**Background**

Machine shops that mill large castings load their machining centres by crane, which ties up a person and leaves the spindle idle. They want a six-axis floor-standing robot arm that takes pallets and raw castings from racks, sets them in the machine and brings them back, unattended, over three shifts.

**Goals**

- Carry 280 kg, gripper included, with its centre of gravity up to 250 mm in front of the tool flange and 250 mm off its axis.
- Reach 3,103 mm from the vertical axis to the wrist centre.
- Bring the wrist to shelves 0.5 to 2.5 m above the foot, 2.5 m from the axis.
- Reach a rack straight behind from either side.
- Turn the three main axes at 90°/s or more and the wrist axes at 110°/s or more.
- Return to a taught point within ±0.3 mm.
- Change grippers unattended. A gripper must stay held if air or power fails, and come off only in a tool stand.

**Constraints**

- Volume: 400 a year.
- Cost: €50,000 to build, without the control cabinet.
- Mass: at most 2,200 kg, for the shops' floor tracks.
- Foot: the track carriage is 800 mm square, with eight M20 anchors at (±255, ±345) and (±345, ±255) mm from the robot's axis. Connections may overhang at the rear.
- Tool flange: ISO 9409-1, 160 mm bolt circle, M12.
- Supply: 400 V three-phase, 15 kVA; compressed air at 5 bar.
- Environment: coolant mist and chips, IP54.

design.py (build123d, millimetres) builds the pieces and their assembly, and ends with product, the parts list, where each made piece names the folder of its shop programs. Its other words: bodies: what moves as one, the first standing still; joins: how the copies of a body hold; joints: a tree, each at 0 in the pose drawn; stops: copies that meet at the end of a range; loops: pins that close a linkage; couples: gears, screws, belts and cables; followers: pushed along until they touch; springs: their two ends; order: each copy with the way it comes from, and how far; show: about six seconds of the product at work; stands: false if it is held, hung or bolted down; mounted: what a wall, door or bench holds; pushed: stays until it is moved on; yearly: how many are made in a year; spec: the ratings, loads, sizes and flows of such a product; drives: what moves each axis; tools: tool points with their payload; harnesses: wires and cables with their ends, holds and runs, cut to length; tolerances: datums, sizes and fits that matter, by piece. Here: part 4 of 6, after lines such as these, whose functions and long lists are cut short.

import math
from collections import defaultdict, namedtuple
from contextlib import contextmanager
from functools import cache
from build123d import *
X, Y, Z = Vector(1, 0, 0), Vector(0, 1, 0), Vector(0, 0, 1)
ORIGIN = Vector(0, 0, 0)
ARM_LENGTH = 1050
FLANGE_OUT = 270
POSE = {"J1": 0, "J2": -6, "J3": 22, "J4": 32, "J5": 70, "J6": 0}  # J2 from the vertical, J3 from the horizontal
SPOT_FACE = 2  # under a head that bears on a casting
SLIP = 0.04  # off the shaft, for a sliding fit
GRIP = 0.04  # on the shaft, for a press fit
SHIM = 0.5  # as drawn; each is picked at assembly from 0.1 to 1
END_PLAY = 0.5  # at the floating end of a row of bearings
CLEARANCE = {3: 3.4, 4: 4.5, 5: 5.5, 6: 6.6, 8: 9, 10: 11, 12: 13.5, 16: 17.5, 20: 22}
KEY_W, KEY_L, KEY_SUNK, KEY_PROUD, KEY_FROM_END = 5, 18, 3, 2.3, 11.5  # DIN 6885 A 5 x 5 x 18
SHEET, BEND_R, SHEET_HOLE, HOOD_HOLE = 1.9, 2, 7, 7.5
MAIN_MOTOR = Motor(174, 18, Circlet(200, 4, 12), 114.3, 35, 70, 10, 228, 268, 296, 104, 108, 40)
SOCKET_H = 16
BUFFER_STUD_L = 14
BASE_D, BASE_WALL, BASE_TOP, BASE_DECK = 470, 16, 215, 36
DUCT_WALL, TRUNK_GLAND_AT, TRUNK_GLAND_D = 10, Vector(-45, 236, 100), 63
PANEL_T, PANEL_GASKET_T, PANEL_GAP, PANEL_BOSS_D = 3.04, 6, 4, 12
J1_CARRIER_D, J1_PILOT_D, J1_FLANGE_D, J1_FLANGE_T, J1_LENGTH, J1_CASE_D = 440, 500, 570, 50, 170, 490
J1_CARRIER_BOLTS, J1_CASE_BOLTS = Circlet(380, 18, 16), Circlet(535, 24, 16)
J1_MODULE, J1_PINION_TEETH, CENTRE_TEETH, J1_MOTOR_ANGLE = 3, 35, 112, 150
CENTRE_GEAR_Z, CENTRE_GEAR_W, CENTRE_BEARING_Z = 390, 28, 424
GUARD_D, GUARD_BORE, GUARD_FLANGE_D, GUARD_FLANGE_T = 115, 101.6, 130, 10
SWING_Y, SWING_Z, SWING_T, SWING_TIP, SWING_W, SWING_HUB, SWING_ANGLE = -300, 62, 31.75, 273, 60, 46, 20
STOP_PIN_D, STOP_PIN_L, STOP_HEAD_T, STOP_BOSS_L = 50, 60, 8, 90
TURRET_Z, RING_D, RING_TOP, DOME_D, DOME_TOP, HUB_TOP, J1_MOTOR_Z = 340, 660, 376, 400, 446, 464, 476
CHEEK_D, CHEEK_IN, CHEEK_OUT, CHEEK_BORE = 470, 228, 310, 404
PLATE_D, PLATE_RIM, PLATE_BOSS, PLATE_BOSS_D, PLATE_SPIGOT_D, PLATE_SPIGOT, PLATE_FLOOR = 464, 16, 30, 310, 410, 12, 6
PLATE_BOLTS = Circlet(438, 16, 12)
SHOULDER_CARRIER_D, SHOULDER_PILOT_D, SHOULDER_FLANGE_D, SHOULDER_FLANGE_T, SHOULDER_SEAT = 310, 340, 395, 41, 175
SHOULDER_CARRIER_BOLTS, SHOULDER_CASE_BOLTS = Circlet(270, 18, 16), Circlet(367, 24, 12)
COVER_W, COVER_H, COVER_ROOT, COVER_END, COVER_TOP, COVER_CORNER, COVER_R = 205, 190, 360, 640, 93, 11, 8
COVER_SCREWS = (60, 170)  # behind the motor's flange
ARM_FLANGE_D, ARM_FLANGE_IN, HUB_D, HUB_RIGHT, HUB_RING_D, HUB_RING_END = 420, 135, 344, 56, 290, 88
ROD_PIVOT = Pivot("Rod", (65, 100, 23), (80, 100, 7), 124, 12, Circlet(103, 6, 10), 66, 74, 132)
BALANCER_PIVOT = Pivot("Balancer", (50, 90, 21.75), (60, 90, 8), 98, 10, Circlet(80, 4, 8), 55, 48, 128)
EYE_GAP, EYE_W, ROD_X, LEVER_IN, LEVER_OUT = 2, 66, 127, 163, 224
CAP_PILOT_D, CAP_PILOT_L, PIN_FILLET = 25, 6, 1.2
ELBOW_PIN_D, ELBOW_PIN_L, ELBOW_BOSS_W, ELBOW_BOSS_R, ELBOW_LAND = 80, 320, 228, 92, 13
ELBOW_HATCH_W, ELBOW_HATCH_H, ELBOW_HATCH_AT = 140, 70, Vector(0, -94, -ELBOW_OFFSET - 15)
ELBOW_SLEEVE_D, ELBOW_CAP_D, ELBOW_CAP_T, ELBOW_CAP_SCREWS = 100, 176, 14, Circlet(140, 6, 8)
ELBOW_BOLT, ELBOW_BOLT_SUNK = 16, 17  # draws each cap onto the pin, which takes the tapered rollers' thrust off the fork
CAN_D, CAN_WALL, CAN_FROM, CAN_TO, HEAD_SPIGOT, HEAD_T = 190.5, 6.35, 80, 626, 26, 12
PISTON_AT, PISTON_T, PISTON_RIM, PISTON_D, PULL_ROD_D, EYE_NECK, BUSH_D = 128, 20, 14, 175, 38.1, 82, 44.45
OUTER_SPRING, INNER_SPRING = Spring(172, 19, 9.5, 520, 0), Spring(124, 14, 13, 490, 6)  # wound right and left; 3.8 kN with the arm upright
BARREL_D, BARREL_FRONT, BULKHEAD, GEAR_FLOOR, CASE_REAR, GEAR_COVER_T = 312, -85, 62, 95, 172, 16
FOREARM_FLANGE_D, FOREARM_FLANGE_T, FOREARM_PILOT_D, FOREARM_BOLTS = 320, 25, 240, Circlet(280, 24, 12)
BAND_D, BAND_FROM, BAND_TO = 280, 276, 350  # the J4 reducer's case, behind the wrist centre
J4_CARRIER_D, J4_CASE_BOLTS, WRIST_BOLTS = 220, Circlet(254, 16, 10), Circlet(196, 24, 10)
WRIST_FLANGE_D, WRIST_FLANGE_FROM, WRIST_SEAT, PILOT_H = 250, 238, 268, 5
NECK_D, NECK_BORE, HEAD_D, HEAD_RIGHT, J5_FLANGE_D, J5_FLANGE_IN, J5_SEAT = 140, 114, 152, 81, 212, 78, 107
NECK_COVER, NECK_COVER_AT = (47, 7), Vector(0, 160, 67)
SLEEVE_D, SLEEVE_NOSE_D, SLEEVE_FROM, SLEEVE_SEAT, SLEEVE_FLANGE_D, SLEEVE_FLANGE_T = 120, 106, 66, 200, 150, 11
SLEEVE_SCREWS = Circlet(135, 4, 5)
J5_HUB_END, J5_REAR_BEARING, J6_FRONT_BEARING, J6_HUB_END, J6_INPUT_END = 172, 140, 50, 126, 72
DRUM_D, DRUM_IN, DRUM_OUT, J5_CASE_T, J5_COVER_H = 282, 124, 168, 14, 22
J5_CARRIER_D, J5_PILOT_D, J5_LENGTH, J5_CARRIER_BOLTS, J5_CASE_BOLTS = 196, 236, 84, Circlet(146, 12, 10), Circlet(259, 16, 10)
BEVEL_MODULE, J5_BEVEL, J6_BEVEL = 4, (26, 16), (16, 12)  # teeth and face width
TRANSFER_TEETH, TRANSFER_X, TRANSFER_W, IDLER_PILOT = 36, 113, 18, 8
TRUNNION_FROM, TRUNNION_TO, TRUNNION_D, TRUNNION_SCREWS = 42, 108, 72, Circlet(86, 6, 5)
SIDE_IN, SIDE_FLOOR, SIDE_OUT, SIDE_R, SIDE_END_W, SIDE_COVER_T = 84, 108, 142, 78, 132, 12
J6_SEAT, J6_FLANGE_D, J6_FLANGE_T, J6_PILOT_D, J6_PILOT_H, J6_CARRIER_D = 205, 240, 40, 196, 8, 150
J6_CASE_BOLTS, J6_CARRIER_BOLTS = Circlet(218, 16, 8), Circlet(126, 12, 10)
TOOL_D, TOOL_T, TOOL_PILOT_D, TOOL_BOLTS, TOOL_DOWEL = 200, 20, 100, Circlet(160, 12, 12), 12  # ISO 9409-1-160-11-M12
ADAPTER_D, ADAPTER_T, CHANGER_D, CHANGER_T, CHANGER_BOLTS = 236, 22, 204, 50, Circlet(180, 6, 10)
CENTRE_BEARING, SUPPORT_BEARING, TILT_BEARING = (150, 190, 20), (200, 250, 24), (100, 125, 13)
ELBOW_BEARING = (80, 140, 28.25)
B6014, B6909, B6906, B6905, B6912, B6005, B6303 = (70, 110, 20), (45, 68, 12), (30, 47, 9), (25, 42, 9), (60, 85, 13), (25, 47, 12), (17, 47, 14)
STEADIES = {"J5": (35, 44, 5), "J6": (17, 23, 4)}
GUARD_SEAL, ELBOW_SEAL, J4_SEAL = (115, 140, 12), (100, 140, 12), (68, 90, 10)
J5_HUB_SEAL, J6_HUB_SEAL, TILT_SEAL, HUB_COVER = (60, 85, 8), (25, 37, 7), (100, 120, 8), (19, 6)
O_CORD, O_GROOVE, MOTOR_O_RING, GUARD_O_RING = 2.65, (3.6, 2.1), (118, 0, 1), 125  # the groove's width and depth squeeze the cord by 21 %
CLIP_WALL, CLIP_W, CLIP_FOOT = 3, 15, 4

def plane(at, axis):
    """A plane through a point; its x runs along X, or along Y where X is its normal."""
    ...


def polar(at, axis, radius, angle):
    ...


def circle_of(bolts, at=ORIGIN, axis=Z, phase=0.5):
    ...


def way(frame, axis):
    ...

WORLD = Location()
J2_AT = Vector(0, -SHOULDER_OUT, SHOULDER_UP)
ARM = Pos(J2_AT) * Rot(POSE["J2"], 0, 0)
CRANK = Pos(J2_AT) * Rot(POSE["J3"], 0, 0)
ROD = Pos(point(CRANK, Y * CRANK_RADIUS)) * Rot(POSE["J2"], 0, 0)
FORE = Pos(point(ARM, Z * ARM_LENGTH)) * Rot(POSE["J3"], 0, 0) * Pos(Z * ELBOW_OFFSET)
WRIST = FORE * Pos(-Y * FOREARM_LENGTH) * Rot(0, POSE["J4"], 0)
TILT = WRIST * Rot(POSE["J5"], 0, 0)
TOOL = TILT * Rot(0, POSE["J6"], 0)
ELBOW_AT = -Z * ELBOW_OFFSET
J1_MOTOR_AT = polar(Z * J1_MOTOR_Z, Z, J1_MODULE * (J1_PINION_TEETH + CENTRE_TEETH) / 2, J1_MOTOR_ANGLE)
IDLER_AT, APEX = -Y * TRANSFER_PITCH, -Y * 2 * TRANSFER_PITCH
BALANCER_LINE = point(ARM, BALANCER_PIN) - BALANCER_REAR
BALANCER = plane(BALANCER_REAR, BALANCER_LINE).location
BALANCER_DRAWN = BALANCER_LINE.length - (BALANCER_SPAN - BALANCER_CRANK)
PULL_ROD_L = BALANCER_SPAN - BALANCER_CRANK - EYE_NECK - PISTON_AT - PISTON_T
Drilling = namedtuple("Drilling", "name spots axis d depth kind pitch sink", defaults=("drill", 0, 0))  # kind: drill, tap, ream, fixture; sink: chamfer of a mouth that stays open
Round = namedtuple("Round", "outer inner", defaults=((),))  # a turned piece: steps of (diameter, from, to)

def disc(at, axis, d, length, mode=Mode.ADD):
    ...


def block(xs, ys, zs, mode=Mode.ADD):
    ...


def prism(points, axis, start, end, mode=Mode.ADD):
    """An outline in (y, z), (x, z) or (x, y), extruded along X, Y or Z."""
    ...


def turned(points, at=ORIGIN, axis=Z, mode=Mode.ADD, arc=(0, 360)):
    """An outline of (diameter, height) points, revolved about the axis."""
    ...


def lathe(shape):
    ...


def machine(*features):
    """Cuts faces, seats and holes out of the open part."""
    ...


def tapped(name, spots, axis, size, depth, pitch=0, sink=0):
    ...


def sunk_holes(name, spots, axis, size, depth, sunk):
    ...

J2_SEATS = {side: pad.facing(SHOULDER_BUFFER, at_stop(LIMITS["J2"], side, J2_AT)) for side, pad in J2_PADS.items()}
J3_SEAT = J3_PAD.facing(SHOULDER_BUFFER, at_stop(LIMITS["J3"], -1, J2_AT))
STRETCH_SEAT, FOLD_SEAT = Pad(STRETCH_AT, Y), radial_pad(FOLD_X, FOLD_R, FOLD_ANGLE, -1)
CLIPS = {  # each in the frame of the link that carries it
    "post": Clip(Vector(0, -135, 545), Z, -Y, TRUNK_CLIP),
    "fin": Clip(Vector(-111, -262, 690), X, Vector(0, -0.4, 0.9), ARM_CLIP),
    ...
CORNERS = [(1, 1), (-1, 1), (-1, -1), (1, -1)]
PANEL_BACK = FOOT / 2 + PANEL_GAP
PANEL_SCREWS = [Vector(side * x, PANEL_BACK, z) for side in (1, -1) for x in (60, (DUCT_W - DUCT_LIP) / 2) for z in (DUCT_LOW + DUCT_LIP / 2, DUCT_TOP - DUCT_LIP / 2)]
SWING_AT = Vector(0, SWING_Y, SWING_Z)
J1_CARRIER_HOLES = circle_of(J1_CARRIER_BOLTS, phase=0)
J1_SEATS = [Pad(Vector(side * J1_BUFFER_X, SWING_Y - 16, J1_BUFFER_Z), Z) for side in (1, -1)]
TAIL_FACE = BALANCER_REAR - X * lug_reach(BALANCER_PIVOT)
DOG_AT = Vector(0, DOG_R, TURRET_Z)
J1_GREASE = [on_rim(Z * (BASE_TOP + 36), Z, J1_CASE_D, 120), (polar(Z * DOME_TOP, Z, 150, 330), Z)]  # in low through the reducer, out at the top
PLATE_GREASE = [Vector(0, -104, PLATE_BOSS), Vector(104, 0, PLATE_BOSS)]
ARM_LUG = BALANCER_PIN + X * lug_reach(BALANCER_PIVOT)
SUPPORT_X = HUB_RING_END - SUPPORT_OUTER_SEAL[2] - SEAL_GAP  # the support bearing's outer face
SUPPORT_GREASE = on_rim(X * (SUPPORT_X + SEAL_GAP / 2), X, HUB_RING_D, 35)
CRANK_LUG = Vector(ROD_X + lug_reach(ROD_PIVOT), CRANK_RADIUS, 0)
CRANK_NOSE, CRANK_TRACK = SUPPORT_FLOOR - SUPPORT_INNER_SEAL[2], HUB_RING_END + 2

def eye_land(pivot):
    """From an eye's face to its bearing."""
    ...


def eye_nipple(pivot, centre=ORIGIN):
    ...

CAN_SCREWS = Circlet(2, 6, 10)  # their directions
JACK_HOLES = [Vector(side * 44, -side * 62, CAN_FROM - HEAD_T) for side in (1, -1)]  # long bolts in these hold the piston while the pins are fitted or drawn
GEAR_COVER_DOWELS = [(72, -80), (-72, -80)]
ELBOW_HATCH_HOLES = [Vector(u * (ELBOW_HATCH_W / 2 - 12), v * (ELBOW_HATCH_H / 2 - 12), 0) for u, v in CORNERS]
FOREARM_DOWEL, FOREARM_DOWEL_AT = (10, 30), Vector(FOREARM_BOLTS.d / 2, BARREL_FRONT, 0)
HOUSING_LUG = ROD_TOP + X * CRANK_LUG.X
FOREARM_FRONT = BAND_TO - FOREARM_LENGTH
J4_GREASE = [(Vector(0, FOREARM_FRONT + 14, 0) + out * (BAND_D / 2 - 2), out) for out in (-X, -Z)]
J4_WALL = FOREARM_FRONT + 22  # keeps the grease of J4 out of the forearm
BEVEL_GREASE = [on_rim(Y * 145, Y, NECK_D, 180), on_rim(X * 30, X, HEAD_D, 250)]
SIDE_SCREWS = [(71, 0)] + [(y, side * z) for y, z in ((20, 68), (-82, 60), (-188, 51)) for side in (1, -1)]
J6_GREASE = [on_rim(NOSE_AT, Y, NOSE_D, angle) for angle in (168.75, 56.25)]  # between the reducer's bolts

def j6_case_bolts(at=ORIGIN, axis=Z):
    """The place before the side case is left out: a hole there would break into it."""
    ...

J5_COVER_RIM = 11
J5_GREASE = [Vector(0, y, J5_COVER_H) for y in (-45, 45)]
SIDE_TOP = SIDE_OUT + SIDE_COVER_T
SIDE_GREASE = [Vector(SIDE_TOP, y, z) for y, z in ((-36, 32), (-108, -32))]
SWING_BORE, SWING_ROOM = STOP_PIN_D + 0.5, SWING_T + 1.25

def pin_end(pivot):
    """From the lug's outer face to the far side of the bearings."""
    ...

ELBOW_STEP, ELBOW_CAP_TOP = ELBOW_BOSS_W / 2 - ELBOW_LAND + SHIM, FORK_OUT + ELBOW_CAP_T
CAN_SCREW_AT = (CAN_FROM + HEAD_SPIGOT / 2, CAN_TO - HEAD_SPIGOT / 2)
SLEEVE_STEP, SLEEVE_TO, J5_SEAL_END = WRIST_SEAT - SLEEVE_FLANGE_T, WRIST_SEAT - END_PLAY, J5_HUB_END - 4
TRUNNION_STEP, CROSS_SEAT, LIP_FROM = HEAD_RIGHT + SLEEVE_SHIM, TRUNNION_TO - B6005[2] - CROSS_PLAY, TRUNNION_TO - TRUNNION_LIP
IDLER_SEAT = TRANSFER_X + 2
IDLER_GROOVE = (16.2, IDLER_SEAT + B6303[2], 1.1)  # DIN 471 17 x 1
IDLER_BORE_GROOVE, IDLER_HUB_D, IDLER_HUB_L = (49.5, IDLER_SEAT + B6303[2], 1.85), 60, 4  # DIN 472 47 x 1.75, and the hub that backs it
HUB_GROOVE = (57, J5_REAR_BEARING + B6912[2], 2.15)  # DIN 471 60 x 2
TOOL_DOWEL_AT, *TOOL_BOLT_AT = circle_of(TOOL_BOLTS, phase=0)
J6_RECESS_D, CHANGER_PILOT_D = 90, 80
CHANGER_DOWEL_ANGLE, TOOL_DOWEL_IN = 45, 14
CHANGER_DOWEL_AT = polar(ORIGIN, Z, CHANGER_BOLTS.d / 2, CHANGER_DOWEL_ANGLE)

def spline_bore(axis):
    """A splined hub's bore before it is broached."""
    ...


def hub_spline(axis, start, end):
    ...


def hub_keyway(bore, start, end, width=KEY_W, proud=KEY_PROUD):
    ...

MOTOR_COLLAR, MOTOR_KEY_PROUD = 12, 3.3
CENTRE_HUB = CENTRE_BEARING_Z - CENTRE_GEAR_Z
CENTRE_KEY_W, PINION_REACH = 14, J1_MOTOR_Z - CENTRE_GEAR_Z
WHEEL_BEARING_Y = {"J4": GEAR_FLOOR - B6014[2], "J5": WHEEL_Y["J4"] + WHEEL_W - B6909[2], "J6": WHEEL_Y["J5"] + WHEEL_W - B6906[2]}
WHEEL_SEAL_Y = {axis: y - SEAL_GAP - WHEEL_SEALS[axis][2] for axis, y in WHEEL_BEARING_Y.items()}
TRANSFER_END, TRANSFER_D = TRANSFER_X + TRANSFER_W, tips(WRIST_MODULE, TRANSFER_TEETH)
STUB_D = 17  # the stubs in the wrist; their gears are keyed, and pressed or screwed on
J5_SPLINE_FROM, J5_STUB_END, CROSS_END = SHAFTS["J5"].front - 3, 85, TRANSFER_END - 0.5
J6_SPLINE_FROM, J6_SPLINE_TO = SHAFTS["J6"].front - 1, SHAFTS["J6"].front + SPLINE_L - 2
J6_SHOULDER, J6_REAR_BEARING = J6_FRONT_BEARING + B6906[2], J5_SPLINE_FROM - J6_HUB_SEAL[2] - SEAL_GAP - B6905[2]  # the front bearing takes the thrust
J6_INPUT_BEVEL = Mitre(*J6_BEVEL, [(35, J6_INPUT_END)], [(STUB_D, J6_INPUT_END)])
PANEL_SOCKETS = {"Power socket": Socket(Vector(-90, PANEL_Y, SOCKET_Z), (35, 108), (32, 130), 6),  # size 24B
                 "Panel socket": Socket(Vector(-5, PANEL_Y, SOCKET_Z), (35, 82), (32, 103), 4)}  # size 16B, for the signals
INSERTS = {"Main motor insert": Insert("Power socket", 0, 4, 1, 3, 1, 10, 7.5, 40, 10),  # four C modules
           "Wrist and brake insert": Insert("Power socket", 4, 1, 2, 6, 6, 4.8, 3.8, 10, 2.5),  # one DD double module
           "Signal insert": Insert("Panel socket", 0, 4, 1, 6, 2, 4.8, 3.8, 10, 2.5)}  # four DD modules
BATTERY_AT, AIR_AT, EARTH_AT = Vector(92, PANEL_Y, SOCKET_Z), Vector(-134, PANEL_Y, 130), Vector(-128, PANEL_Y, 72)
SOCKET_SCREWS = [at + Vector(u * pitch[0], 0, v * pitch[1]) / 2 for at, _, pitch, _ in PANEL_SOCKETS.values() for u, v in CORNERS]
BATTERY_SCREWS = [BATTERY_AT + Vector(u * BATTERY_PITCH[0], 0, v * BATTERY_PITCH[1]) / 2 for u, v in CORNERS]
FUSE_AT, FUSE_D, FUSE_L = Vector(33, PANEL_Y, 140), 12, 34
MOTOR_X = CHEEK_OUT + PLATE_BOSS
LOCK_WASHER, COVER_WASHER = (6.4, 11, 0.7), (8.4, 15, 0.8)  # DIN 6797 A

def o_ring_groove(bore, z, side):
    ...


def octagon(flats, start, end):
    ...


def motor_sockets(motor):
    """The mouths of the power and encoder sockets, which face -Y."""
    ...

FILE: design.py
def make_motor_stator(motor):
    with BuildPart() as stator:
        prism([(u * motor.side / 2, v * motor.side / 2, 14) for u, v in CORNERS], Z, -motor.flange, 0)
        octagon(motor.side - 2, -motor.stack, -motor.flange)
        disc(ORIGIN, Z, motor.spigot - SLIP, 5)
        o_ring_groove(*MOTOR_O_RING)
        disc(motor_sockets(motor)[0], Y, motor.socket, SOCKET_H + 4)
        if motor is MAIN_MOTOR:  # bosses for lifting eyes, which carry the cover
            bosses = [Vector(0, COVER_TOP - SHEET, -z) for z in COVER_SCREWS]
            for at in bosses:
                disc(at, -Y, 30, 10)
            machine(tapped("eye bolts", bosses, Y, 8, 16))
        disc(-Z * motor.stack, Z, motor.rotor_d + 1.6, motor.stack - motor.flange - 4, Mode.SUBTRACT)
        disc(-Z * motor.stack, Z, motor.shaft + 8.1, motor.stack + 5, Mode.SUBTRACT)
        machine(Drilling("bolt holes", circle_of(motor.bolts), Z, CLEARANCE[motor.bolts.size], motor.flange))
    return stator.part


def make_motor_rotor(motor):
    with BuildPart() as rotor:
        lathe(Round([(20, -motor.brake - 12, 2 - motor.stack), (motor.rotor_d, 2 - motor.stack, -motor.flange - 4.1),
                     (motor.shaft + 8, -motor.flange - 4.1, MOTOR_COLLAR), (motor.shaft, MOTOR_COLLAR, motor.reach)]))
        block((0, motor.shaft / 2 + 3), (-motor.key / 2, motor.key / 2), (MOTOR_COLLAR + 5, motor.reach - 4))
        disc(Z * motor.reach, -Z, motor.bolts.size, 24, Mode.SUBTRACT)
    return rotor.part


def make_motor_brake(motor):
    with BuildPart() as brake:
        octagon(motor.side - 16, -motor.brake, -motor.stack)
        disc(-Z * motor.brake, Z, 20.1, motor.brake, Mode.SUBTRACT)
    return brake.part


def make_motor_encoder(motor):
    with BuildPart() as encoder:
        turned([(0, -motor.cap), (motor.cap_d - 4, -motor.cap, 8), (motor.cap_d, -motor.brake), (20.1, -motor.brake), (20.1, -motor.brake - 12.1),
                (0, -motor.brake - 12.1)])
        disc(motor_sockets(motor)[1], Y, 18, SOCKET_H + 6)
    return encoder.part


def waist(d, start, end, play=0.0):
    """The faces between a reducer's carrier and case, where its main bearings hold them together."""
    return [(d + play, start), (d + play, start + 15 + play), (d - 16 + play, start + 23 + play), (d - 16 + play, end - 23 - play),
            (d + play, end - 15 - play), (d + play, end)]


def reducer_part(name, points, *features):
    with BuildPart() as part:
        turned(points)
        for ring in O_RINGS.get(name, ()):
            o_ring_groove(*ring)
        machine(*features)
    return part.part


PLAY, DISCS = 0.1, 6  # DISCS: the cycloid discs of a turning case, drawn as one web
J1_SEAT = TURRET_Z - BASE_TOP
J1_TAPS = tapped("base bolts", J1_CARRIER_HOLES, -Z, 16, 32)
J1_PORT = tapped("grease port", [J1_GREASE[0][0] - Z * BASE_TOP], J1_GREASE[0][1], 10, 34, 1)


def make_j1_reducer_case():
    under = J1_SEAT - J1_FLANGE_T
    return reducer_part("J1 reducer case",
                        [*waist(J1_CARRIER_D, 14, J1_LENGTH, PLAY), (480, J1_LENGTH), (480, J1_SEAT + 14), (J1_PILOT_D - SLIP, J1_SEAT + 14),
                         (J1_PILOT_D - SLIP, J1_SEAT), (J1_FLANGE_D, J1_SEAT), (J1_FLANGE_D, under), (J1_CASE_D, under), (J1_CASE_D, 14)],
                        Drilling("bolt holes", circle_of(J1_CASE_BOLTS, Z * J1_SEAT), Z, CLEARANCE[16], J1_FLANGE_T), J1_PORT)


def make_j1_reducer_carrier():
    return reducer_part("J1 reducer carrier",
                        [(GUARD_D + 3, 0), (J1_CARRIER_D - SLIP, 0), *waist(J1_CARRIER_D - SLIP, 14, J1_LENGTH)[1:], (158 + PLAY, J1_LENGTH), (158 + PLAY, 20),
                         (GUARD_D + 3, 20)], J1_TAPS)


def make_j1_reducer_input():
    seat, top = CENTRE_GEAR_Z - BASE_TOP, CENTRE_BEARING_Z + CENTRE_BEARING[2] - BASE_TOP
    with BuildPart() as sleeve:
        lathe(Round([(158, 20 + PLAY, seat), (CENTRE_BEARING[0], seat, top)], [(122, 20 + PLAY, top)]))
        block((70, CENTRE_BEARING[0] / 2 + 3.5), (-CENTRE_KEY_W / 2, CENTRE_KEY_W / 2), (seat + 2, seat + CENTRE_HUB - 2))
    return sleeve.part


SHOULDER_X = CHEEK_OUT - PLATE_FLOOR  # the carrier's outer face
SHOULDER_FACE = SHOULDER_X - SHOULDER_SEAT
SHOULDER_TAPS = tapped("carrier bolts", circle_of(SHOULDER_CARRIER_BOLTS), -Z, 16, 28)


def make_shoulder_reducer_case():
    back, end = SHOULDER_FACE - SHOULDER_FLANGE_T, SHOULDER_FACE + 12
    return reducer_part("Shoulder reducer case",
                        [*waist(SHOULDER_CARRIER_D, 10, end - DISCS, PLAY), (0, end - DISCS), (0, end),
                         (SHOULDER_PILOT_D - SLIP, end), (SHOULDER_PILOT_D - SLIP, SHOULDER_FACE),
                         (SHOULDER_FLANGE_D, SHOULDER_FACE), (SHOULDER_FLANGE_D, back), (SHOULDER_PILOT_D, back), (SHOULDER_PILOT_D, 10)],
                        Drilling("bolt holes", circle_of(SHOULDER_CASE_BOLTS, Z * SHOULDER_FACE), Z, CLEARANCE[12], SHOULDER_FLANGE_T))


def make_shoulder_reducer_carrier():
    end = SHOULDER_FACE + 12 - DISCS - PLAY
    return reducer_part("Shoulder reducer carrier",
                        [(62 + PLAY, 3), (220, 3), (220, 0), (SHOULDER_CARRIER_D - SLIP, 0), *waist(SHOULDER_CARRIER_D - SLIP, 10, end)[1:], (62 + PLAY, end)],
                        SHOULDER_TAPS)


def make_shoulder_reducer_input():
    """The input gear, measured from the motor's flange."""
    end = MOTOR_X - SHOULDER_SEAT + 12 - DISCS - 1
    with BuildPart() as gear:
        lathe(Round([(62, MOTOR_COLLAR, end)], [(MAIN_MOTOR.shaft, MOTOR_COLLAR, MAIN_MOTOR.reach + 1), (CLEARANCE[12], MAIN_MOTOR.reach + 1, 150), (21, 150, end)]))
        hub_keyway(MAIN_MOTOR.shaft, MOTOR_COLLAR, MAIN_MOTOR.reach, MAIN_MOTOR.key, MOTOR_KEY_PROUD)
    return gear.part


BAND_W, J4_FACE = BAND_TO - BAND_FROM, BAND_TO - WRIST_SEAT
J4_TAPS = tapped("wrist bolts", circle_of(WRIST_BOLTS, Z * J4_FACE), Z, 10, 19)


def make_j4_reducer_case():
    return reducer_part("J4 reducer case",
                        [(204 + PLAY, -8), (204 + PLAY, 30 - PLAY), (J4_CARRIER_D + PLAY, 38 - PLAY), (J4_CARRIER_D + PLAY, BAND_W), (BAND_D, BAND_W, 3),
                         (BAND_D, 0, 3), (J4_CARRIER_D - SLIP, 0), (J4_CARRIER_D - SLIP, -8)],
                        *sunk_holes("bolt holes", circle_of(J4_CASE_BOLTS, Z * BAND_W), Z, 10, BAND_W, 12))


def make_j4_reducer_carrier():
    return reducer_part("J4 reducer carrier",
                        [(68 + PLAY, -12), (210, -12), (210, -8 - PLAY), (204, -8 - PLAY), (204, 30), (J4_CARRIER_D - SLIP, 38), (J4_CARRIER_D - SLIP, J4_FACE),
                         (48, J4_FACE), (48, 70 + PLAY), (80 + PLAY, 70 + PLAY), (80 + PLAY, 50 - PLAY), (68 + PLAY, 50 - PLAY)], J4_TAPS)


def make_j4_reducer_input():
    with BuildPart() as sleeve:
        lathe(Round([(68, -35, 50), (80, 50, 70)], [(spline_bore("J4"), -35, 7), (44, 7, 70)]))
        hub_spline("J4", -35, 7)
    return sleeve.part


J5_FACE, J5_GRIP = DRUM_OUT - J5_SEAT, 64


def make_j5_reducer_case():
    top, web = J5_FACE + J5_CASE_T, J5_LENGTH - DISCS
    windows = circle_of(J5_CARRIER_BOLTS, Z * J5_LENGTH, phase=0.5 + POSE["J5"] * J5_CARRIER_BOLTS.count / 360)
    return reducer_part("J5 reducer case",
                        [*waist(J5_CARRIER_D, 12, web, PLAY), (30 + PLAY, web), (30 + PLAY, J5_LENGTH), (206, J5_LENGTH), (206, top),
                         (DRUM_D - 2, top), (DRUM_D - 2, J5_FACE), (J5_PILOT_D - SLIP, J5_FACE), (J5_PILOT_D - SLIP, 20), (220, 12)],
                        Drilling("bolt holes", circle_of(J5_CASE_BOLTS, Z * top), Z, CLEARANCE[10], J5_CASE_T), Drilling("windows", windows, Z, 24, DISCS))


def make_j5_reducer_carrier():
    end = J5_LENGTH - DISCS - PLAY
    return reducer_part("J5 reducer carrier",
                        [(30 + PLAY, 0), (J5_CARRIER_D - SLIP, 0), *waist(J5_CARRIER_D - SLIP, 12, J5_LENGTH - DISCS)[1:-1], (J5_CARRIER_D - SLIP, end),
                         (30 + PLAY, end), (30 + PLAY, 72 + PLAY), (44 + PLAY, 72 + PLAY), (44 + PLAY, 50 - PLAY), (30 + PLAY, 50 - PLAY)],
                        *sunk_holes("bolt holes", circle_of(J5_CARRIER_BOLTS, Z * J5_LENGTH), Z, 10, J5_LENGTH, J5_LENGTH - J5_GRIP))


def keyed_input(steps, *holes):
    _, start, end = steps[0]
    with BuildPart() as shaft:
        lathe(Round(steps))
        block((0, STUB_D / 2 + KEY_W - KEY_SUNK), (-KEY_W / 2, KEY_W / 2), (start + 3, end - 3))
        if holes:
            machine(*holes)
    return shaft.part


def make_j5_reducer_input():
    seat = J5_STUB_END - J5_SEAT
    return keyed_input([(STUB_D + GRIP, seat - 38, seat), (30, seat, 50), (44, 50, 72), (30, 72, J5_LENGTH - 2)])


J6_FACE, J6_STUB_SEAT = FLANGE_OUT - TOOL_T - J6_SEAT, J6_INPUT_END - APEX.Y - J6_SEAT
J6_TAPS = tapped("flange bolts", circle_of(J6_CARRIER_BOLTS, Z * J6_FACE), Z, 10, 19)
J6_STUB_TIP = J6_STUB_SEAT - 43.5
J6_END_TAP = tapped("end screw", [Z * J6_STUB_TIP], -Z, 6, 13)  # DIN 332 D


def make_j6_reducer_case():
    return reducer_part("J6 reducer case",
                        [*waist(J6_CARRIER_D + 16, -J6_PILOT_H, J6_FLANGE_T, PLAY), (J6_FLANGE_D, J6_FLANGE_T, 2), (J6_FLANGE_D, 0), (J6_PILOT_D - SLIP, 0),
                         (J6_PILOT_D - SLIP, -J6_PILOT_H)], *sunk_holes("bolt holes", j6_case_bolts(Z * J6_FLANGE_T), Z, 8, J6_FLANGE_T, 13))


def make_j6_reducer_carrier():
    floor = J6_FACE - PILOT_H - 1
    return reducer_part("J6 reducer carrier",
                        [(40 + PLAY, -J6_PILOT_H), *waist(J6_CARRIER_D + 16, -J6_PILOT_H, J6_FLANGE_T), (J6_CARRIER_D - 4, J6_FLANGE_T), (J6_CARRIER_D - 4, J6_FACE),
                         (J6_RECESS_D, J6_FACE), (J6_RECESS_D, floor), (0, floor), (0, 32 + PLAY), (52 + PLAY, 32 + PLAY), (52 + PLAY, 20 - PLAY), (40 + PLAY, 20 - PLAY)], J6_TAPS)


def make_j6_reducer_input():
    return keyed_input([(STUB_D - SLIP / 4, J6_STUB_TIP, J6_STUB_SEAT), (40, J6_STUB_SEAT, 20), (52, 20, 32)], J6_END_TAP)

O_RINGS = {  # bore, height of the face, and the way it looks
    "J1 reducer case": [(505, J1_SEAT, 1)], "J1 reducer carrier": [(345, 0, -1)],
    "Shoulder reducer case": [(345, SHOULDER_FACE, 1)], "Shoulder reducer carrier": [(240, 0, -1)],
    "J4 reducer case": [(224, 0, -1)], "J4 reducer carrier": [(160, J4_FACE, 1)],
    "J5 reducer case": [(240, J5_FACE, -1), (240, J5_FACE + J5_CASE_T, 1)], "J5 reducer carrier": [(160, 0, -1)],
    "J6 reducer case": [(200, 0, -1)],
}


def make_tool_changer():
    with BuildPart() as changer:
        turned([(0, -5), (CHANGER_PILOT_D - SLIP, -5), (CHANGER_PILOT_D - SLIP, 0), (CHANGER_D, 0), (CHANGER_D, CHANGER_T, 2), (132, CHANGER_T),
                (132, CHANGER_T + 24), (116, CHANGER_T + 40), (0, CHANGER_T + 40)])
        with Locations((0, 0, CHANGER_T + 14)):  # locking balls
            with PolarLocations(61, 8):
                Sphere(9)
        for side in (1, -1):  # guide pins
            turned([(0, 0), (18, 0), (18, 26), (8, 40), (0, 40)], polar(Z * CHANGER_T, Z, side * 86, 105))
        machine(*sunk_holes("bolt holes", circle_of(CHANGER_BOLTS, Z * CHANGER_T, phase=0.25), Z, 10, CHANGER_T, 14))
        with BuildSketch() as seat:  # the pilot centres it, so its dowel seat is a radial slot
            with Locations(CHANGER_DOWEL_AT):
                SlotOverall(TOOL_DOWEL + 2, TOOL_DOWEL + 0.03, rotation=CHANGER_DOWEL_ANGLE)
        extrude(seat.sketch, amount=TOOL_DOWEL_IN + 1, mode=Mode.SUBTRACT)
    return changer.part


def make_signal_module():
    with BuildPart() as module:
        prism([(92, -42), (178, -42, 8), (178, 42, 8), (92, 42)], Z, 2, 30)
        prism([(ADAPTER_D / 2 + 6, -38, 6), (176, -38, 6), (176, 38, 6), (ADAPTER_D / 2 + 6, 38, 6)], Z, -34, 2)
        disc(ORIGIN, Z, CHANGER_D, CHANGER_T, Mode.SUBTRACT)
    return module.part


def make_stand_switch():
    """Wired inside the signal module. Its two contacts close only at the coded magnet of a tool stand."""
    with BuildPart() as switch:
        prism([(132, -13, 3), (168, -13, 3), (168, 13, 3), (132, 13, 3)], Z, -47, -34)
    return switch.part


def make_air_module():
    with BuildPart() as module:
        prism([(92, -34), (132, -34, 10), (132, 34, 10), (92, 34)], Z, 14, CHANGER_T + 14)
        disc(ORIGIN, Z, CHANGER_D, 2 * CHANGER_T, Mode.SUBTRACT)
        for y in (-16, 16):
            disc(Vector(117, y, CHANGER_T + 14), Z, 18, 10)
    return module.part


# ================================================================ Where each copy sits, in the order of assembly

PLACES, BODIES, JOINS, OPEN_STEPS = defaultdict(list), defaultdict(list), [], [[]]
BLACK, YELLOW, ZINC = "blackened steel", "#f7d800 paint", "zinc steel"
SCREWS = {  # ISO 4762, class 12.9: size, length, finish
    "Pivot bolt, thread lock": (12, 130, BLACK), "J1 case bolt": (16, 75, BLACK), "Carrier bolt": (16, 60, BLACK),
    "Shoulder case bolt": (12, 60, BLACK), "Motor plate bolt": (12, 35, YELLOW), "Main motor bolt": (12, 35, BLACK),
    "Input gear bolt, thread lock": (12, 100, BLACK), "Forearm bolt": (12, 50, BLACK), "Jack hole screw": (12, 25, BLACK), "End screw M12, thread lock": (12, 25, BLACK),
    "Adapter bolt, thread lock": (12, 25, BLACK), "Piston bolt, thread lock": (20, 50, BLACK), "Can screw, thread lock": (10, 20, BLACK), "J4 case bolt": (10, 80, BLACK),
    "Wrist bolt": (10, 45, YELLOW), "J5 carrier bolt": (10, 80, BLACK), "Tool flange bolt, thread lock": (10, 25, BLACK), "Changer bolt": (10, 55, BLACK),
    "Screw M8x20": (8, 20, BLACK), "Screw M8x25": (8, 25, BLACK), "Gear cover screw": (8, 30, BLACK), "J6 case bolt": (8, 40, BLACK),
    "Motor cover screw, thread lock": (8, 12, YELLOW), "Screw M6x12": (6, 12, ZINC), "Hose clamp screw, thread lock": (6, 55, ZINC),
    "Trunnion screw, thread lock": (5, 30, BLACK), "Side cover screw": (5, 16, YELLOW), "Screw M4x8": (4, 8, ZINC), "Board screw": (3, 6, ZINC), "Valve screw": (3, 25, ZINC),
    "Earth screw": (6, 8, ZINC), "Screw M4x10": (4, 10, ZINC), "Sleeve screw, thread lock": (5, 12, BLACK), "Bracket screw, thread lock": (6, 16, BLACK),
    "End screw M8, thread lock": (8, 20, BLACK), "End screw M6, thread lock": (6, 12, BLACK), "Rod pivot bolt, thread lock": (12, 160, BLACK), "Screw M10x30": (10, 30, YELLOW),
    "Elbow pin bolt, thread lock": (ELBOW_BOLT, 50, BLACK),
}
BALL_BEARINGS = {"Centre bearing": ("61830 C3", CENTRE_BEARING), "Tilt bearing": ("61820 C3", TILT_BEARING), "Bearing 6014": ("6014 C3", B6014),
                 "Bearing 6909": ("6909 C3", B6909), "Bearing 6906": ("6906 C3", B6906), "Bearing 6912": ("6912 C3", B6912), "Bearing 6005": ("6005 C3", B6005),
                 "Bearing 6905": ("6905 C3", B6905), "Bearing 6303": ("6303 C3", B6303),
                 "J5 steady bearing": ("6707-2RS", STEADIES["J5"]), "J6 steady bearing": ("6703-2RS", STEADIES["J6"])}
WASHERS = {12: (13, 24, 2.5), 10: (10.5, 20, 2)}  # ISO 7089, 300 HV, under the heads that bear on aluminium
END_WASHERS = {12: (13.5, 44, 4), 8: (9, 28, 3), 6: (6.6, 22, 2)}  # DIN 440


def on(frame, spot=ORIGIN, axis=Z, spin=0):
    return frame * plane(spot, axis).location * Rot(0, 0, spin)


def new(name, body, place):
    PLACES[name].append(place)
    BODIES[body].append(f"{name}-{len(PLACES[name])}")
    return BODIES[body][-1]


def put(copies, frame, axis, travel, aside=None):
    """A step of the order. With aside, the copies come from there before they go in along the axis."""
    way_in = {"path": [list(way(frame, leg)) for leg in (axis * travel, aside)]} if aside else {"from": list(way(frame, axis)), "travel": travel}
    OPEN_STEPS[-1].append({"put": list(copies), **way_in})


def fit(name, body, place, axis, travel, pressed_in=None):
    """One copy, brought in along an axis of its own."""
    label = new(name, body, place)
    put([label], place, axis, travel)
    if pressed_in:
        press(label, pressed_in)
    return label


def press(*pair):
    JOINS.append([*pair, "press"])


@contextmanager
def group(name, *way_in):
    """What is fitted inside is built aside, and then brought in as one."""
    OPEN_STEPS.append([])
    yield
    steps = OPEN_STEPS.pop()
    OPEN_STEPS[-1].append({"group": name, "steps": steps})
    put([f"@{name}"], *way_in)


def screws(name, body, frame, spots, axis, lift=0, travel=0):
    put([new(name, body, on(frame, spot + axis * lift, axis)) for spot in spots], frame, axis, travel or SCREWS[name][1] + 2)


def washers(size, body, frame, spots, axis):
    put([new(f"Washer M{size}", body, on(frame, spot, axis)) for spot in spots], frame, axis, 5)


def neck_bolts(name, body, frame, bolts, y, travel):
    """Bolts and washers round a neck come from the side."""
    for spot in circle_of(bolts, ORIGIN, Y):
        put([new(name, body, on(frame, spot + Y * y, -Y))], frame, -Y, travel, spot)


def o_ring(body, place, bore, z, side):
    fit(f"O-ring {bore}", body, place * Pos(Z * (z - side * O_GROOVE[1] / 2)), Z * side, 130)


def reducer(kind, *parts):
    """Case, carrier and input, each as its body and place, and the O-rings in their faces."""
    names = [f"{kind} reducer {part}" for part in ("case", "carrier", "input")]
    copies = [new(name, *part) for name, part in zip(names, parts)]
    put(copies, parts[0][1], Z, 10)
    for name, part in zip(names, parts):
        for ring in O_RINGS.get(name, ()):
            o_ring(*part, *ring)
    return copies


def bearing(name, place, inner_body, outer_body, axis, travel, shaft=None, housing=None):
    rings = new(f"{name} inner ring", inner_body, place), new(f"{name} outer ring", outer_body, place)
    put(rings, place, axis, travel)
    for ring, seat in zip(rings, (shaft, housing)):
        if seat:
            press(ring, seat)
    return rings


def grease(body, frame, ports):
    for name, (spot, axis) in zip(("Grease nipple", "Grease plug"), ports):
        fit(name, body, on(frame, spot, axis), Z, 12)


def end_screw(size, body, place, height):
    fit(f"End washer M{size}", body, place * Pos(Z * height), Z, 40)
    screws(f"End screw M{size}, thread lock", body, place, [Z * height], Z, END_WASHERS[size][2])


def meshing(towards, spin, teeth, other_teeth):
    """The spin that sets a gear in mesh with one that stands at the given spin."""
    return towards + 180 + 180 / other_teeth + (towards - spin) * teeth / other_teeth


MOTORS, CLIP_COPIES = {}, {}


def motor(axis, kind, size, body, place, gear, spin=0):
    """A motor goes in with its gear on the shaft."""
    rotor, turning = f"{axis} rotor", place * Rot(0, 0, spin)
    with group(f"{axis} motor", place, -Z, 200):
        parts = [new(f"{kind} {part}", body, place) for part in ("stator", "brake", "encoder")] + [new(f"{kind} rotor", rotor, turning)]
        put(parts, place, Z, 10)
        o_ring(body, place, *MOTOR_O_RING)
        driven = fit(gear, rotor, turning, Z, 80)
        if gear == "Shoulder reducer input":
            screws("Input gear bolt, thread lock", rotor, turning, [Z * 150], Z)
        else:
            end_screw(size.bolts.size, rotor, turning, size.reach + 1)
    screws("Main motor bolt" if size is MAIN_MOTOR else "Screw M8x25", body, place, circle_of(size.bolts), -Z, size.flange)
    MOTORS[axis] = {"stator": parts[0], "encoder": parts[2], "rotor": parts[3], "gear": driven, "place": place, "size": size}


def clip(name, body, frame):  # fitted early and drawn shut, though it is closed only when its bundle is laid
    seat = CLIPS[name]
    CLIP_COPIES[name] = fit(f"Cable clip {seat.bore}", body, frame * seat.plane.location, Z, 15), frame
    screws("Screw M6x12", body, frame, [seat.screw], seat.normal, CLIP_FOOT)


def through_wall(name, body, frame, spot, axis, wall):
    label = fit(name, body, on(frame, spot, axis), Z, wall + 15)
    fit(f"{name} nut", body, on(frame, spot - axis * wall, -axis), Z, 12)
    return label


def eye_bearings(kind, eye, eye_body, pin_body, frame, centre, half, land, size):
    """Two tapered rollers back to back, and a seal outside each. The cones slide on their pin, so that its cap can preload them."""
    for side in (X, -X):  # the cup is pressed in before its cone is laid in, but both stand in one step
        bearing(f"{kind} bearing", on(frame, centre + side * (half - land - size[2]), side), pin_body, eye_body, Z, 50, housing=eye)
        fit(f"{kind} seal", eye_body, on(frame, centre + side * half, -side), -Z, 20, eye)


def pivot_bearings(pivot, eye, eye_body, pin_body, frame, centre=ORIGIN):
    grease(eye_body, frame, [eye_nipple(pivot, centre)])
    eye_bearings(pivot.name, eye, eye_body, pin_body, frame, centre, EYE_W / 2, eye_land(pivot), pivot.bearing)


def fit_pin(pivot, body, frame, face, axis):
    place = on(frame, face, -axis)
    fit(f"{pivot.name} pin", body, place, -Z, pin_end(pivot) + 2)
    screws("Screw M10x30" if pivot is ROD_PIVOT else "Screw M8x25", body, frame, circle_of(pivot.screws, face, axis), axis, pivot.head_t)
    return place


def fit_cap(pivot, body, place, aside=None):
    for name, at in ((f"Shim ring {CAP_PILOT_D}", place * Pos(Z * (pin_end(pivot) - SHIM))), (f"{pivot.name} cap", place)):
        put([new(name, body, at)], place, Z, 70 if aside else 18, aside)
    screws("Rod pivot bolt, thread lock" if pivot is ROD_PIVOT else "Pivot bolt, thread lock", body, place, [-Z * pivot.head_t], -Z)


def buffers(name, body, frame, *seats):
    for seat in seats:
        fit(name, body, on(frame, *seat), Z, BUFFER_STUD_L + 2)


def build_j1():
    deck, spin = Pos(Z * BASE_TOP), Rot(0, 0, J1_MOTOR_ANGLE)
    OPEN_STEPS[0].append({"put": [new("Base", "base", WORLD)]})
    fit("Trunk gland", "base", on(WORLD, TRUNK_GLAND_AT, Y), Z, 200)
    put([new("Trunk gland nut", "base", on(WORLD, TRUNK_GLAND_AT - Y * DUCT_WALL, -Y))], WORLD, -Y, 120, -Z * 160)
    with group("guard tube", WORLD, Z, 20):
        fit("Guard tube", "base", deck * Pos(-Z * GUARD_FLANGE_T), Z, 10, "Base-1")
        fit(f"O-ring {GUARD_O_RING}", "base", deck * Pos(Z * (O_GROOVE[0] / 2 - GUARD_FLANGE_T)), -Z, 10)
    with group("turret", WORLD, Z, 300):
        with group("J1 reducer", WORLD, -Z, 10):
            reducer("J1", ("turret", deck), ("base", deck))
            with group("J1 input", WORLD, Z, J1_LENGTH):  # the reducer's input comes loose, and stands on the press's table to take its bearing
                sleeve = fit("J1 reducer input", "J1 input", deck * spin, Z, 10)
                fit("Centre gear", "J1 input", Pos(Z * CENTRE_GEAR_Z) * spin, Z, 100)
                bearing("Centre bearing", Pos(Z * CENTRE_BEARING_Z), "J1 input", "turret", Z, 70, sleeve)
        fit("Turret", "turret", WORLD, Z, 130)  # it slides over the outer ring, on which the pinion's load stands still
        screws("J1 case bolt", "turret", WORLD, circle_of(J1_CASE_BOLTS, Z * TURRET_Z), -Z, J1_FLANGE_T)
        fit("Stop dog", "turret", on(WORLD, DOG_AT, -Z), Z, 70, "Turret-1")
    screws("Carrier bolt", "base", deck, J1_CARRIER_HOLES, -Z, BASE_DECK - SPOT_FACE)
    fit("Guard seal", "turret", on(WORLD, Z * HUB_TOP, -Z), -Z, 30, "Turret-1")
    grease("turret", WORLD, J1_GREASE)
    buffers("Shoulder buffer", "turret", WORLD, *J2_SEATS.values(), J3_SEAT)
    motor("J1", "Main motor", MAIN_MOTOR, "turret", on(WORLD, J1_MOTOR_AT, -Z, 180), "J1 pinion",
          180 - meshing(J1_MOTOR_ANGLE, J1_MOTOR_ANGLE, CENTRE_TEETH, J1_PINION_TEETH))
    for name in ("post", "fin", "right", "left"):
        clip(name, "turret", WORLD)


def build_base_fittings():
    with group("connector plate", WORLD, Y, 60):
        plate = fit("Connector plate", "base", WORLD, Y, 10)
        for spot in SOCKET_SCREWS + BATTERY_SCREWS:
            fit("Clinch nut M4", "base", on(WORLD, spot - Y * PANEL_T, -Y), Z, 5, plate)
        fit("Clinch nut M6", "base", on(WORLD, EARTH_AT, Y), Z, 5, plate)
        for name, socket in PANEL_SOCKETS.items():
            parts = [name, *[part for part, size in INSERTS.items() if size.socket == name]]
            put([new(part, "base", on(WORLD, socket.at, Y, 180)) for part in parts], WORLD, Y, 20)
        fit("Battery box", "base", on(WORLD, BATTERY_AT, Y), Z, 20)
        screws("Screw M4x10", "base", WORLD, SOCKET_SCREWS + BATTERY_SCREWS, Y, 4)
        through_wall("Air inlet", "base", WORLD, AIR_AT, Y, PANEL_T)
        through_wall("Battery fuse", "base", WORLD, FUSE_AT, Y, PANEL_T)
        fit("Earth lock washer", "base", on(WORLD, EARTH_AT - Y * PANEL_T, -Y), Z, 10)
        screws("Earth screw", "base", WORLD, [EARTH_AT], -Y, PANEL_T + LOCK_WASHER[2])
        JOINS.append([plate, fit("Panel gasket", "base", on(WORLD, Y * PANEL_BACK, -Y), Z, 50), "glue"])
    for spot in PANEL_SCREWS:  # they bite through the powder coat and earth the base
        fit("Earth lock washer", "base", on(WORLD, spot + Y * PANEL_T, Y), Z, 10)
    screws("Screw M6x12", "base", WORLD, PANEL_SCREWS, Y, PANEL_T + LOCK_WASHER[2])
    buffers("J1 buffer", "base", WORLD, *J1_SEATS)
    fit("Swing stop", "swing stop", on(WORLD, SWING_AT - Y * END_PLAY, -Y, -SWING_ANGLE), Z, 120)
    fit("Stop pin", "base", on(WORLD, SWING_AT, -Y), Z, 100)
    screws("Pivot bolt, thread lock", "base", WORLD, [SWING_AT], -Y, SWING_ROOM + STOP_HEAD_T)


def build_shoulder():
    with group("lower arm and crank", WORLD, Z, 600):
        fit("Lower arm", "lower arm", ARM, Z, 10)
        build_balancer(fit_pin(BALANCER_PIVOT, "lower arm", ARM, ARM_LUG, X))
        buffers("Elbow buffer", "lower arm", ARM, STRETCH_SEAT, FOLD_SEAT)
        grease("lower arm", ARM, [SUPPORT_GREASE])
        fit("Inner support seal", "lower arm", on(ARM, X * CRANK_NOSE, X), Z, 70, "Lower arm-1")
        support = on(ARM, X * SUPPORT_X, -X)
        fit("Arm support bearing outer ring", "lower arm", support, -Z, 50, "Lower arm-1")
        fit("Outer support seal", "lower arm", on(ARM, X * HUB_RING_END, -X), -Z, 30, "Lower arm-1")
        with group("crank and inner ring", CRANK, X, 80):
            crank = fit("Crank", "crank", CRANK, X, 10)
            fit("Arm support bearing inner ring", "crank", support, Z, 50, crank)
        for name in ("rib", "flank"):
            clip(name, "lower arm", ARM)
    fit_cap(BALANCER_PIVOT, "turret", fit_pin(BALANCER_PIVOT, "turret", WORLD, TAIL_FACE, -X))
    for axis, side, link, frame, spin in (("J2", -X, "lower arm", ARM, 90), ("J3", X, "crank", CRANK, 0)):
        seat, plate = on(frame, side * SHOULDER_X, -side), on(WORLD, J2_AT + side * CHEEK_OUT, side, spin)
        with group(f"{axis} reducer", seat, -Z, 170):
            reducer("Shoulder", (link, seat), ("turret", on(WORLD, J2_AT + side * SHOULDER_X, -side, spin)))
        screws("Shoulder case bolt", link, seat, circle_of(SHOULDER_CASE_BOLTS, Z * SHOULDER_FACE), -Z, SHOULDER_FLANGE_T)
        fit("Motor plate", "turret", plate, Z, 30)
        screws("Motor plate bolt", "turret", plate, circle_of(PLATE_BOLTS), Z, PLATE_RIM)
        screws("Carrier bolt", "turret", plate, circle_of(SHOULDER_CARRIER_BOLTS), Z, PLATE_BOSS)
        grease("turret", plate, [(spot, Z) for spot in PLATE_GREASE])
        place = on(WORLD, J2_AT + side * MOTOR_X, -side, 180 if side == X else 0)
        motor(axis, "Main motor", MAIN_MOTOR, "turret", place, "Shoulder reducer input")
        fit("Motor cover", "turret", place, Y, 220)
        seats = [Vector(0, COVER_TOP, -z) for z in COVER_SCREWS]
        for spot in seats:  # they earth the cover through the motor's housing
            fit("Earth lock washer M8", "turret", on(place, spot, Y), Z, 10)
        screws("Motor cover screw, thread lock", "turret", place, seats, Y, COVER_WASHER[2])


PISTON_FRAME = BALANCER * Pos(Z * (PISTON_AT + BALANCER_DRAWN))
EYE_FRAME = BALANCER * Pos(Z * BALANCER_LINE.length)


def build_balancer(front_pivot):
    seat = PISTON_FRAME * Pos(Z * PISTON_T)
    with group("balancer", BALANCER, -X, 70, -Z * 200):
        fit("Balancer rod", "balancer rod", seat, Z, 10)
        fit("Balancer piston", "balancer rod", PISTON_FRAME, -Z, 20)
        screws("Piston bolt, thread lock", "balancer rod", PISTON_FRAME, [ORIGIN], -Z)
        for name, spring in (("Inner spring", INNER_SPRING), ("Outer spring", OUTER_SPRING)):
            fit(name, "balancer", seat * Pos(Z * spring.step), Z, PULL_ROD_L + 10)
        fit("Balancer can", "balancer", BALANCER, Z, 600)
        rear = fit("Balancer rear head", "balancer", BALANCER, -Z, 40)
        screws("Jack hole screw", "balancer", BALANCER, JACK_HOLES, -Z, travel=160)
        front = fit("Balancer front head", "balancer", BALANCER, Z, 80)  # a press holds it against the springs until it is screwed
        fit("Rod bush", "balancer", on(BALANCER, Z * (CAN_TO + HEAD_T), -Z), -Z, 70, front)
        for out in circle_of(CAN_SCREWS):
            screws("Can screw, thread lock", "balancer", BALANCER, [Z * z for z in CAN_SCREW_AT], out, CAN_D / 2)
        fit("Eye stud, thread lock", "balancer rod", EYE_FRAME * Pos(Z * (21 - EYE_NECK)), Z, 40)
        eye = fit("Balancer eye", "balancer rod", EYE_FRAME, Z, 40)
        pivot_bearings(BALANCER_PIVOT, rear, "balancer", "turret", BALANCER)
        pivot_bearings(BALANCER_PIVOT, eye, "balancer rod", "lower arm", EYE_FRAME)
    fit_cap(BALANCER_PIVOT, "lower arm", front_pivot, Y * 200)


def build_elbow():
    with group("elbow housing", ARM, Z, 260):
        housing = fit("Elbow housing", "forearm", FORE, Z, 10)
        eye_bearings("Elbow", housing, "forearm", "lower arm", FORE, ELBOW_AT, ELBOW_BOSS_W / 2, ELBOW_LAND, ELBOW_BEARING)
        fit("Forearm dowel", "forearm", on(FORE, FOREARM_DOWEL_AT + Y * 18, -Y), Z, 30, housing)
        for x, z in GEAR_COVER_DOWELS:
            fit("Cover dowel", "forearm", on(FORE, Vector(x, CASE_REAR - 11, z), Y), Z, 20, housing)
        clip("gable", "forearm", FORE)
        hatch = on(FORE, ELBOW_HATCH_AT, -Y)
        with group("elbow hatch", hatch, Z, 20):  # bedded in flange sealant, which isn't drawn
            fit("Elbow hatch", "forearm", hatch, Z, 10)
            through_wall("Grease cup", "forearm", hatch, Z * PANEL_T, Z, PANEL_T)
        screws("Screw M6x12", "forearm", hatch, ELBOW_HATCH_HOLES, Z, PANEL_T)
    fit("Elbow pin", "lower arm", on(ARM, Z * ARM_LENGTH, X), Z, 360)
    for side in (X, -X):
        place = on(ARM, Z * ARM_LENGTH, side)
        fit("Shim ring 80", "lower arm", place * Pos(Z * (ELBOW_STEP - SHIM)), Z, 100)
        fit("Elbow cap", "lower arm", place, Z, 100)
        screws("Screw M8x20", "lower arm", place, circle_of(ELBOW_CAP_SCREWS), Z, ELBOW_CAP_TOP - 8)
        screws("Elbow pin bolt, thread lock", "lower arm", place, [ORIGIN], Z, ELBOW_CAP_TOP - ELBOW_BOLT_SUNK)
    place = ROD * Pos(X * ROD_X)
    with group("rod", ROD, Y, 200):
        rod = fit("Rod", "rod", place, Y, 10)
        for body, z in (("crank", 0), ("forearm", ARM_LENGTH)):
            pivot_bearings(ROD_PIVOT, rod, "rod", body, place, Z * z)
    fit_cap(ROD_PIVOT, "crank", fit_pin(ROD_PIVOT, "crank", CRANK, CRANK_LUG, X))
    fit_cap(ROD_PIVOT, "forearm", fit_pin(ROD_PIVOT, "forearm", FORE, HOUSING_LUG, X))


def build_forearm():
    seat = BARREL_FRONT - FOREARM_FLANGE_T
    fit("Forearm", "forearm", FORE, -Y, 40)
    neck_bolts("Washer M12", "forearm", FORE, FOREARM_BOLTS, seat, 160)
    neck_bolts("Forearm bolt", "forearm", FORE, FOREARM_BOLTS, seat - WASHERS[12][2], 160)
    grease("forearm", FORE, J4_GREASE)
    fit("J4 seal", "forearm", on(FORE, Y * (J4_WALL + J4_SEAL[2]), -Y), Z, 40, "Forearm-1")
    still, turning = on(FORE, Y * FOREARM_FRONT, -Y), on(WRIST, Y * BAND_TO, -Y)
    with group("J4 reducer", still, Z, 60):
        reducer("J4", ("forearm", still), ("wrist", turning), ("J4 shaft", still))
    screws("J4 case bolt", "forearm", still, circle_of(J4_CASE_BOLTS), Z, BAND_W - 12)


def cross_cartridge(name, kind, gear_body, housing_body, frame, spot, spin):
    """A shaft bevel in its sleeve, with a transfer gear outside. The trunnion also carries the tilt bearing."""
    place, turning = on(frame, spot, X), on(frame, spot, X, spin)
    with group(name, place, Z, 130):
        sleeve = fit(kind, housing_body, place, Z, 10)
        if kind == "Trunnion":
            bearing("Tilt bearing", place * Pos(Z * (LIP_FROM - TILT_BEARING[2])), "wrist", "tilt", -Z, 70, sleeve)  # its outer ring floats
        fit("Sleeve shim", housing_body, place * Pos(Z * HEAD_RIGHT), -Z, 50)
        with group(f"{name} and bearing", place, -Z, 100):
            shaft = fit("J6 shaft bevel", name, turning, -Z, 10)
            bearing("Bearing 6005", place * Pos(Z * TRUNNION_FROM), name, housing_body, Z, 100, shaft)
        bearing("Bearing 6005", place * Pos(Z * CROSS_SEAT), name, housing_body, Z, 50, shaft)
        fit("Key", name, turning * Pos(STUB_D / 2 - KEY_SUNK, 0, CROSS_END - KEY_FROM_END), X, 10, shaft)
        fit("Transfer gear", gear_body, turning, Z, 30, shaft if gear_body == name else None)
        end_screw(6, name, turning, TRANSFER_END)
    screws("Trunnion screw, thread lock", housing_body, place, circle_of(TRUNNION_SCREWS), Z, TRUNNION_TO - 6)

def build_wrist():
    neck, drum = on(WRIST, ORIGIN, Y), on(WRIST, -X * J5_SEAT, -X)
    with group("wrist body", WRIST, -Y, 40):
        body = fit("Wrist body", "wrist", WRIST, Y, 10)
        fit("Neck cover", "wrist", on(WRIST, NECK_COVER_AT), Z, 20, body)
        grease("wrist", WRIST, BEVEL_GREASE)
        with group("bevel cartridge", neck, Z, 270):
            sleeve = fit("Bearing sleeve", "wrist", neck, Z, 10)
            with group("wrist bevels", neck, -Z, 120):
                bevel = fit("J5 tube bevel", "J5 bevel", neck, -Z, 10)
                bearing("Bearing 6912", neck * Pos(Z * SLEEVE_FROM), "J5 bevel", "wrist", Z, 140, bevel)
                fit("J6 hub seal", "J5 bevel", on(neck, Z * J5_SPLINE_FROM, -Z), Z, 100, bevel)
                with group("J6 hub and bearings", neck, -Z, 100):
                    hub = fit("J6 hub bevel", "J6 bevel", neck, -Z, 10)
                    bearing("Bearing 6906", neck * Pos(Z * J6_FRONT_BEARING), "J6 bevel", "J5 bevel", Z, 80, hub, bevel)
                    bearing("Bearing 6905", neck * Pos(Z * J6_REAR_BEARING), "J6 bevel", "J5 bevel", Z, 30, hub)  # its outer ring floats
                    fit("Hub cover", "J6 bevel", on(neck, Z * (J6_SPLINE_FROM - HUB_COVER[1]), -Z), Z, 20, hub)
            bearing("Bearing 6912", neck * Pos(Z * J5_REAR_BEARING), "J5 bevel", "wrist", Z, 140, bevel)
            fit("Circlip 60", "J5 bevel", neck * Pos(Z * HUB_GROOVE[1]), Z, 130)
            fit("J5 hub seal", "wrist", on(neck, Z * J5_SEAL_END, -Z), -Z, 120, sleeve)
        screws("Sleeve screw, thread lock", "wrist", neck, circle_of(SLEEVE_SCREWS), Z, SLEEVE_TO - 5.5)
    neck_bolts("Wrist bolt", "wrist", WRIST, WRIST_BOLTS, WRIST_FLANGE_FROM, 48)
    housing = fit("Tilt housing", "tilt", TILT, -Y, 270)
    fit("Tilt seal", "tilt", on(TILT, X * SIDE_IN, X), Z, 70, housing)
    grease("tilt", TILT, J6_GREASE)
    case, half_pitch = on(TILT, -X * J5_SEAT, -X), 180 / J5_BEVEL[0]
    with group("J5 reducer", drum, Z, 170):
        parts = reducer("J5", ("tilt", case), ("wrist", drum), ("J5 input", drum * Rot(0, 0, half_pitch)))
        fit("Keyed shim", "J5 input", on(WRIST, X * (SHIM - J5_STUB_END), -X, half_pitch), -Z, 50)
        fit("J5 input bevel", "J5 input", on(WRIST, ORIGIN, -X, half_pitch), -Z, 50, parts[2])
    screws("J5 carrier bolt", "wrist", drum, circle_of(J5_CARRIER_BOLTS), Z, J5_GRIP)
    cover = on(TILT, -X * (DRUM_OUT + J5_CASE_T), -X)
    fit("J5 cover", "tilt", cover, Z, 30)
    washers(10, "tilt", cover, circle_of(J5_CASE_BOLTS, Z * J5_COVER_RIM), Z)
    screws("Wrist bolt", "tilt", cover, circle_of(J5_CASE_BOLTS), Z, J5_COVER_RIM + WASHERS[10][2])
    grease("tilt", cover, [(spot, Z) for spot in J5_GREASE])
    # The J6 train
    cross = 180 / J6_BEVEL[0]
    idler = meshing(180, cross - POSE["J5"], TRANSFER_TEETH, TRANSFER_TEETH)
    transfer = meshing(180, idler, TRANSFER_TEETH, TRANSFER_TEETH)
    cross_cartridge("cross shaft", "Trunnion", "cross gear", "wrist", WRIST, ORIGIN, cross)
    cross_cartridge("transfer shaft", "Gear sleeve", "transfer shaft", "tilt", TILT, APEX, transfer)
    place = on(TILT, IDLER_AT, X)
    with group("idler on its pin", place, Z, 60):
        pin = fit("Idler pin", "tilt", place, Z, 10)
        with group("idler and bearing", place, Z, 40):
            gear = fit("Idler gear", "idler", on(TILT, IDLER_AT, X, idler), Z, 10)
            bearing("Bearing 6303", place * Pos(Z * IDLER_SEAT), "tilt", "idler", Z, 40, pin, gear)
            fit("Circlip 47", "idler", place * Pos(Z * IDLER_BORE_GROOVE[1]), Z, 30)
        fit("Circlip 17", "tilt", place * Pos(Z * IDLER_GROOVE[1]), Z, 30)
    fit("Side cover", "tilt", TILT, X, 20)  # on flange sealant, which isn't drawn
    screws("Side cover screw", "tilt", TILT, [Vector(SIDE_TOP - 5.5, y, z) for y, z in SIDE_SCREWS], X)
    grease("tilt", TILT, [(spot, X) for spot in SIDE_GREASE])
    nose, spin = on(TILT, -Y * J6_SEAT, -Y), cross - transfer
    with group("J6 reducer", nose, Z, 60):
        parts = reducer("J6", ("tilt", nose), ("flange", on(TOOL, -Y * J6_SEAT, -Y)), ("J6 input", nose * Rot(0, 0, spin)))
        fit("J6 input bevel", "J6 input", on(TILT, APEX, -Y, spin), -Z, 50)
        end_screw(6, "J6 input", on(TILT, APEX, Y), -J6_INPUT_BEVEL.steps.inner[0][1])  # no anvil reaches this shaft, so a screw draws its gear on
    screws("J6 case bolt", "tilt", nose, j6_case_bolts(), Z, J6_FLANGE_T - 13)
    face = on(TOOL, -Y * (FLANGE_OUT - TOOL_T), -Y)
    with group("tool flange", face, Z, 20):
        flange = fit("Tool flange", "flange", face, Z, 10)
        fit("Tool dowel", "flange", face * Pos(TOOL_DOWEL_AT + Z * (TOOL_T - TOOL_DOWEL_IN)), Z, 20, flange)
    screws("Tool flange bolt, thread lock", "flange", face, circle_of(J6_CARRIER_BOLTS), Z, TOOL_T - 11)


def nest_wheels(wheels, carrier, carrier_body):
    """Each wheel takes its bearing and the next wheel on the press's table; the finished nest slides into the elbow housing."""
    ((axis, line), shaft, kind), *inner = wheels
    body = f"{axis} shaft"
    fit(f"{axis} wheel seal", carrier_body, line * Pos(Z * WHEEL_SEAL_Y[axis]), Z, 120, carrier)
    with group(f"{axis} wheel and bearing", line, Z, 120):
        hub = fit(f"{axis} wheel", body, line, Z, 10)
        bearing(kind, line * Pos(Z * WHEEL_BEARING_Y[axis]), body, carrier_body, -Z, 50, hub, None if axis == "J4" else carrier)
        if inner:
            nest_wheels(inner, hub, body)
        else:
            bearing("Bearing 6906", on(FORE, Y * CASE_REAR, Y), body, "forearm", Z, 20, hub)  # its outer ring floats in the cover
    JOINS.append([hub, shaft, "glue"])
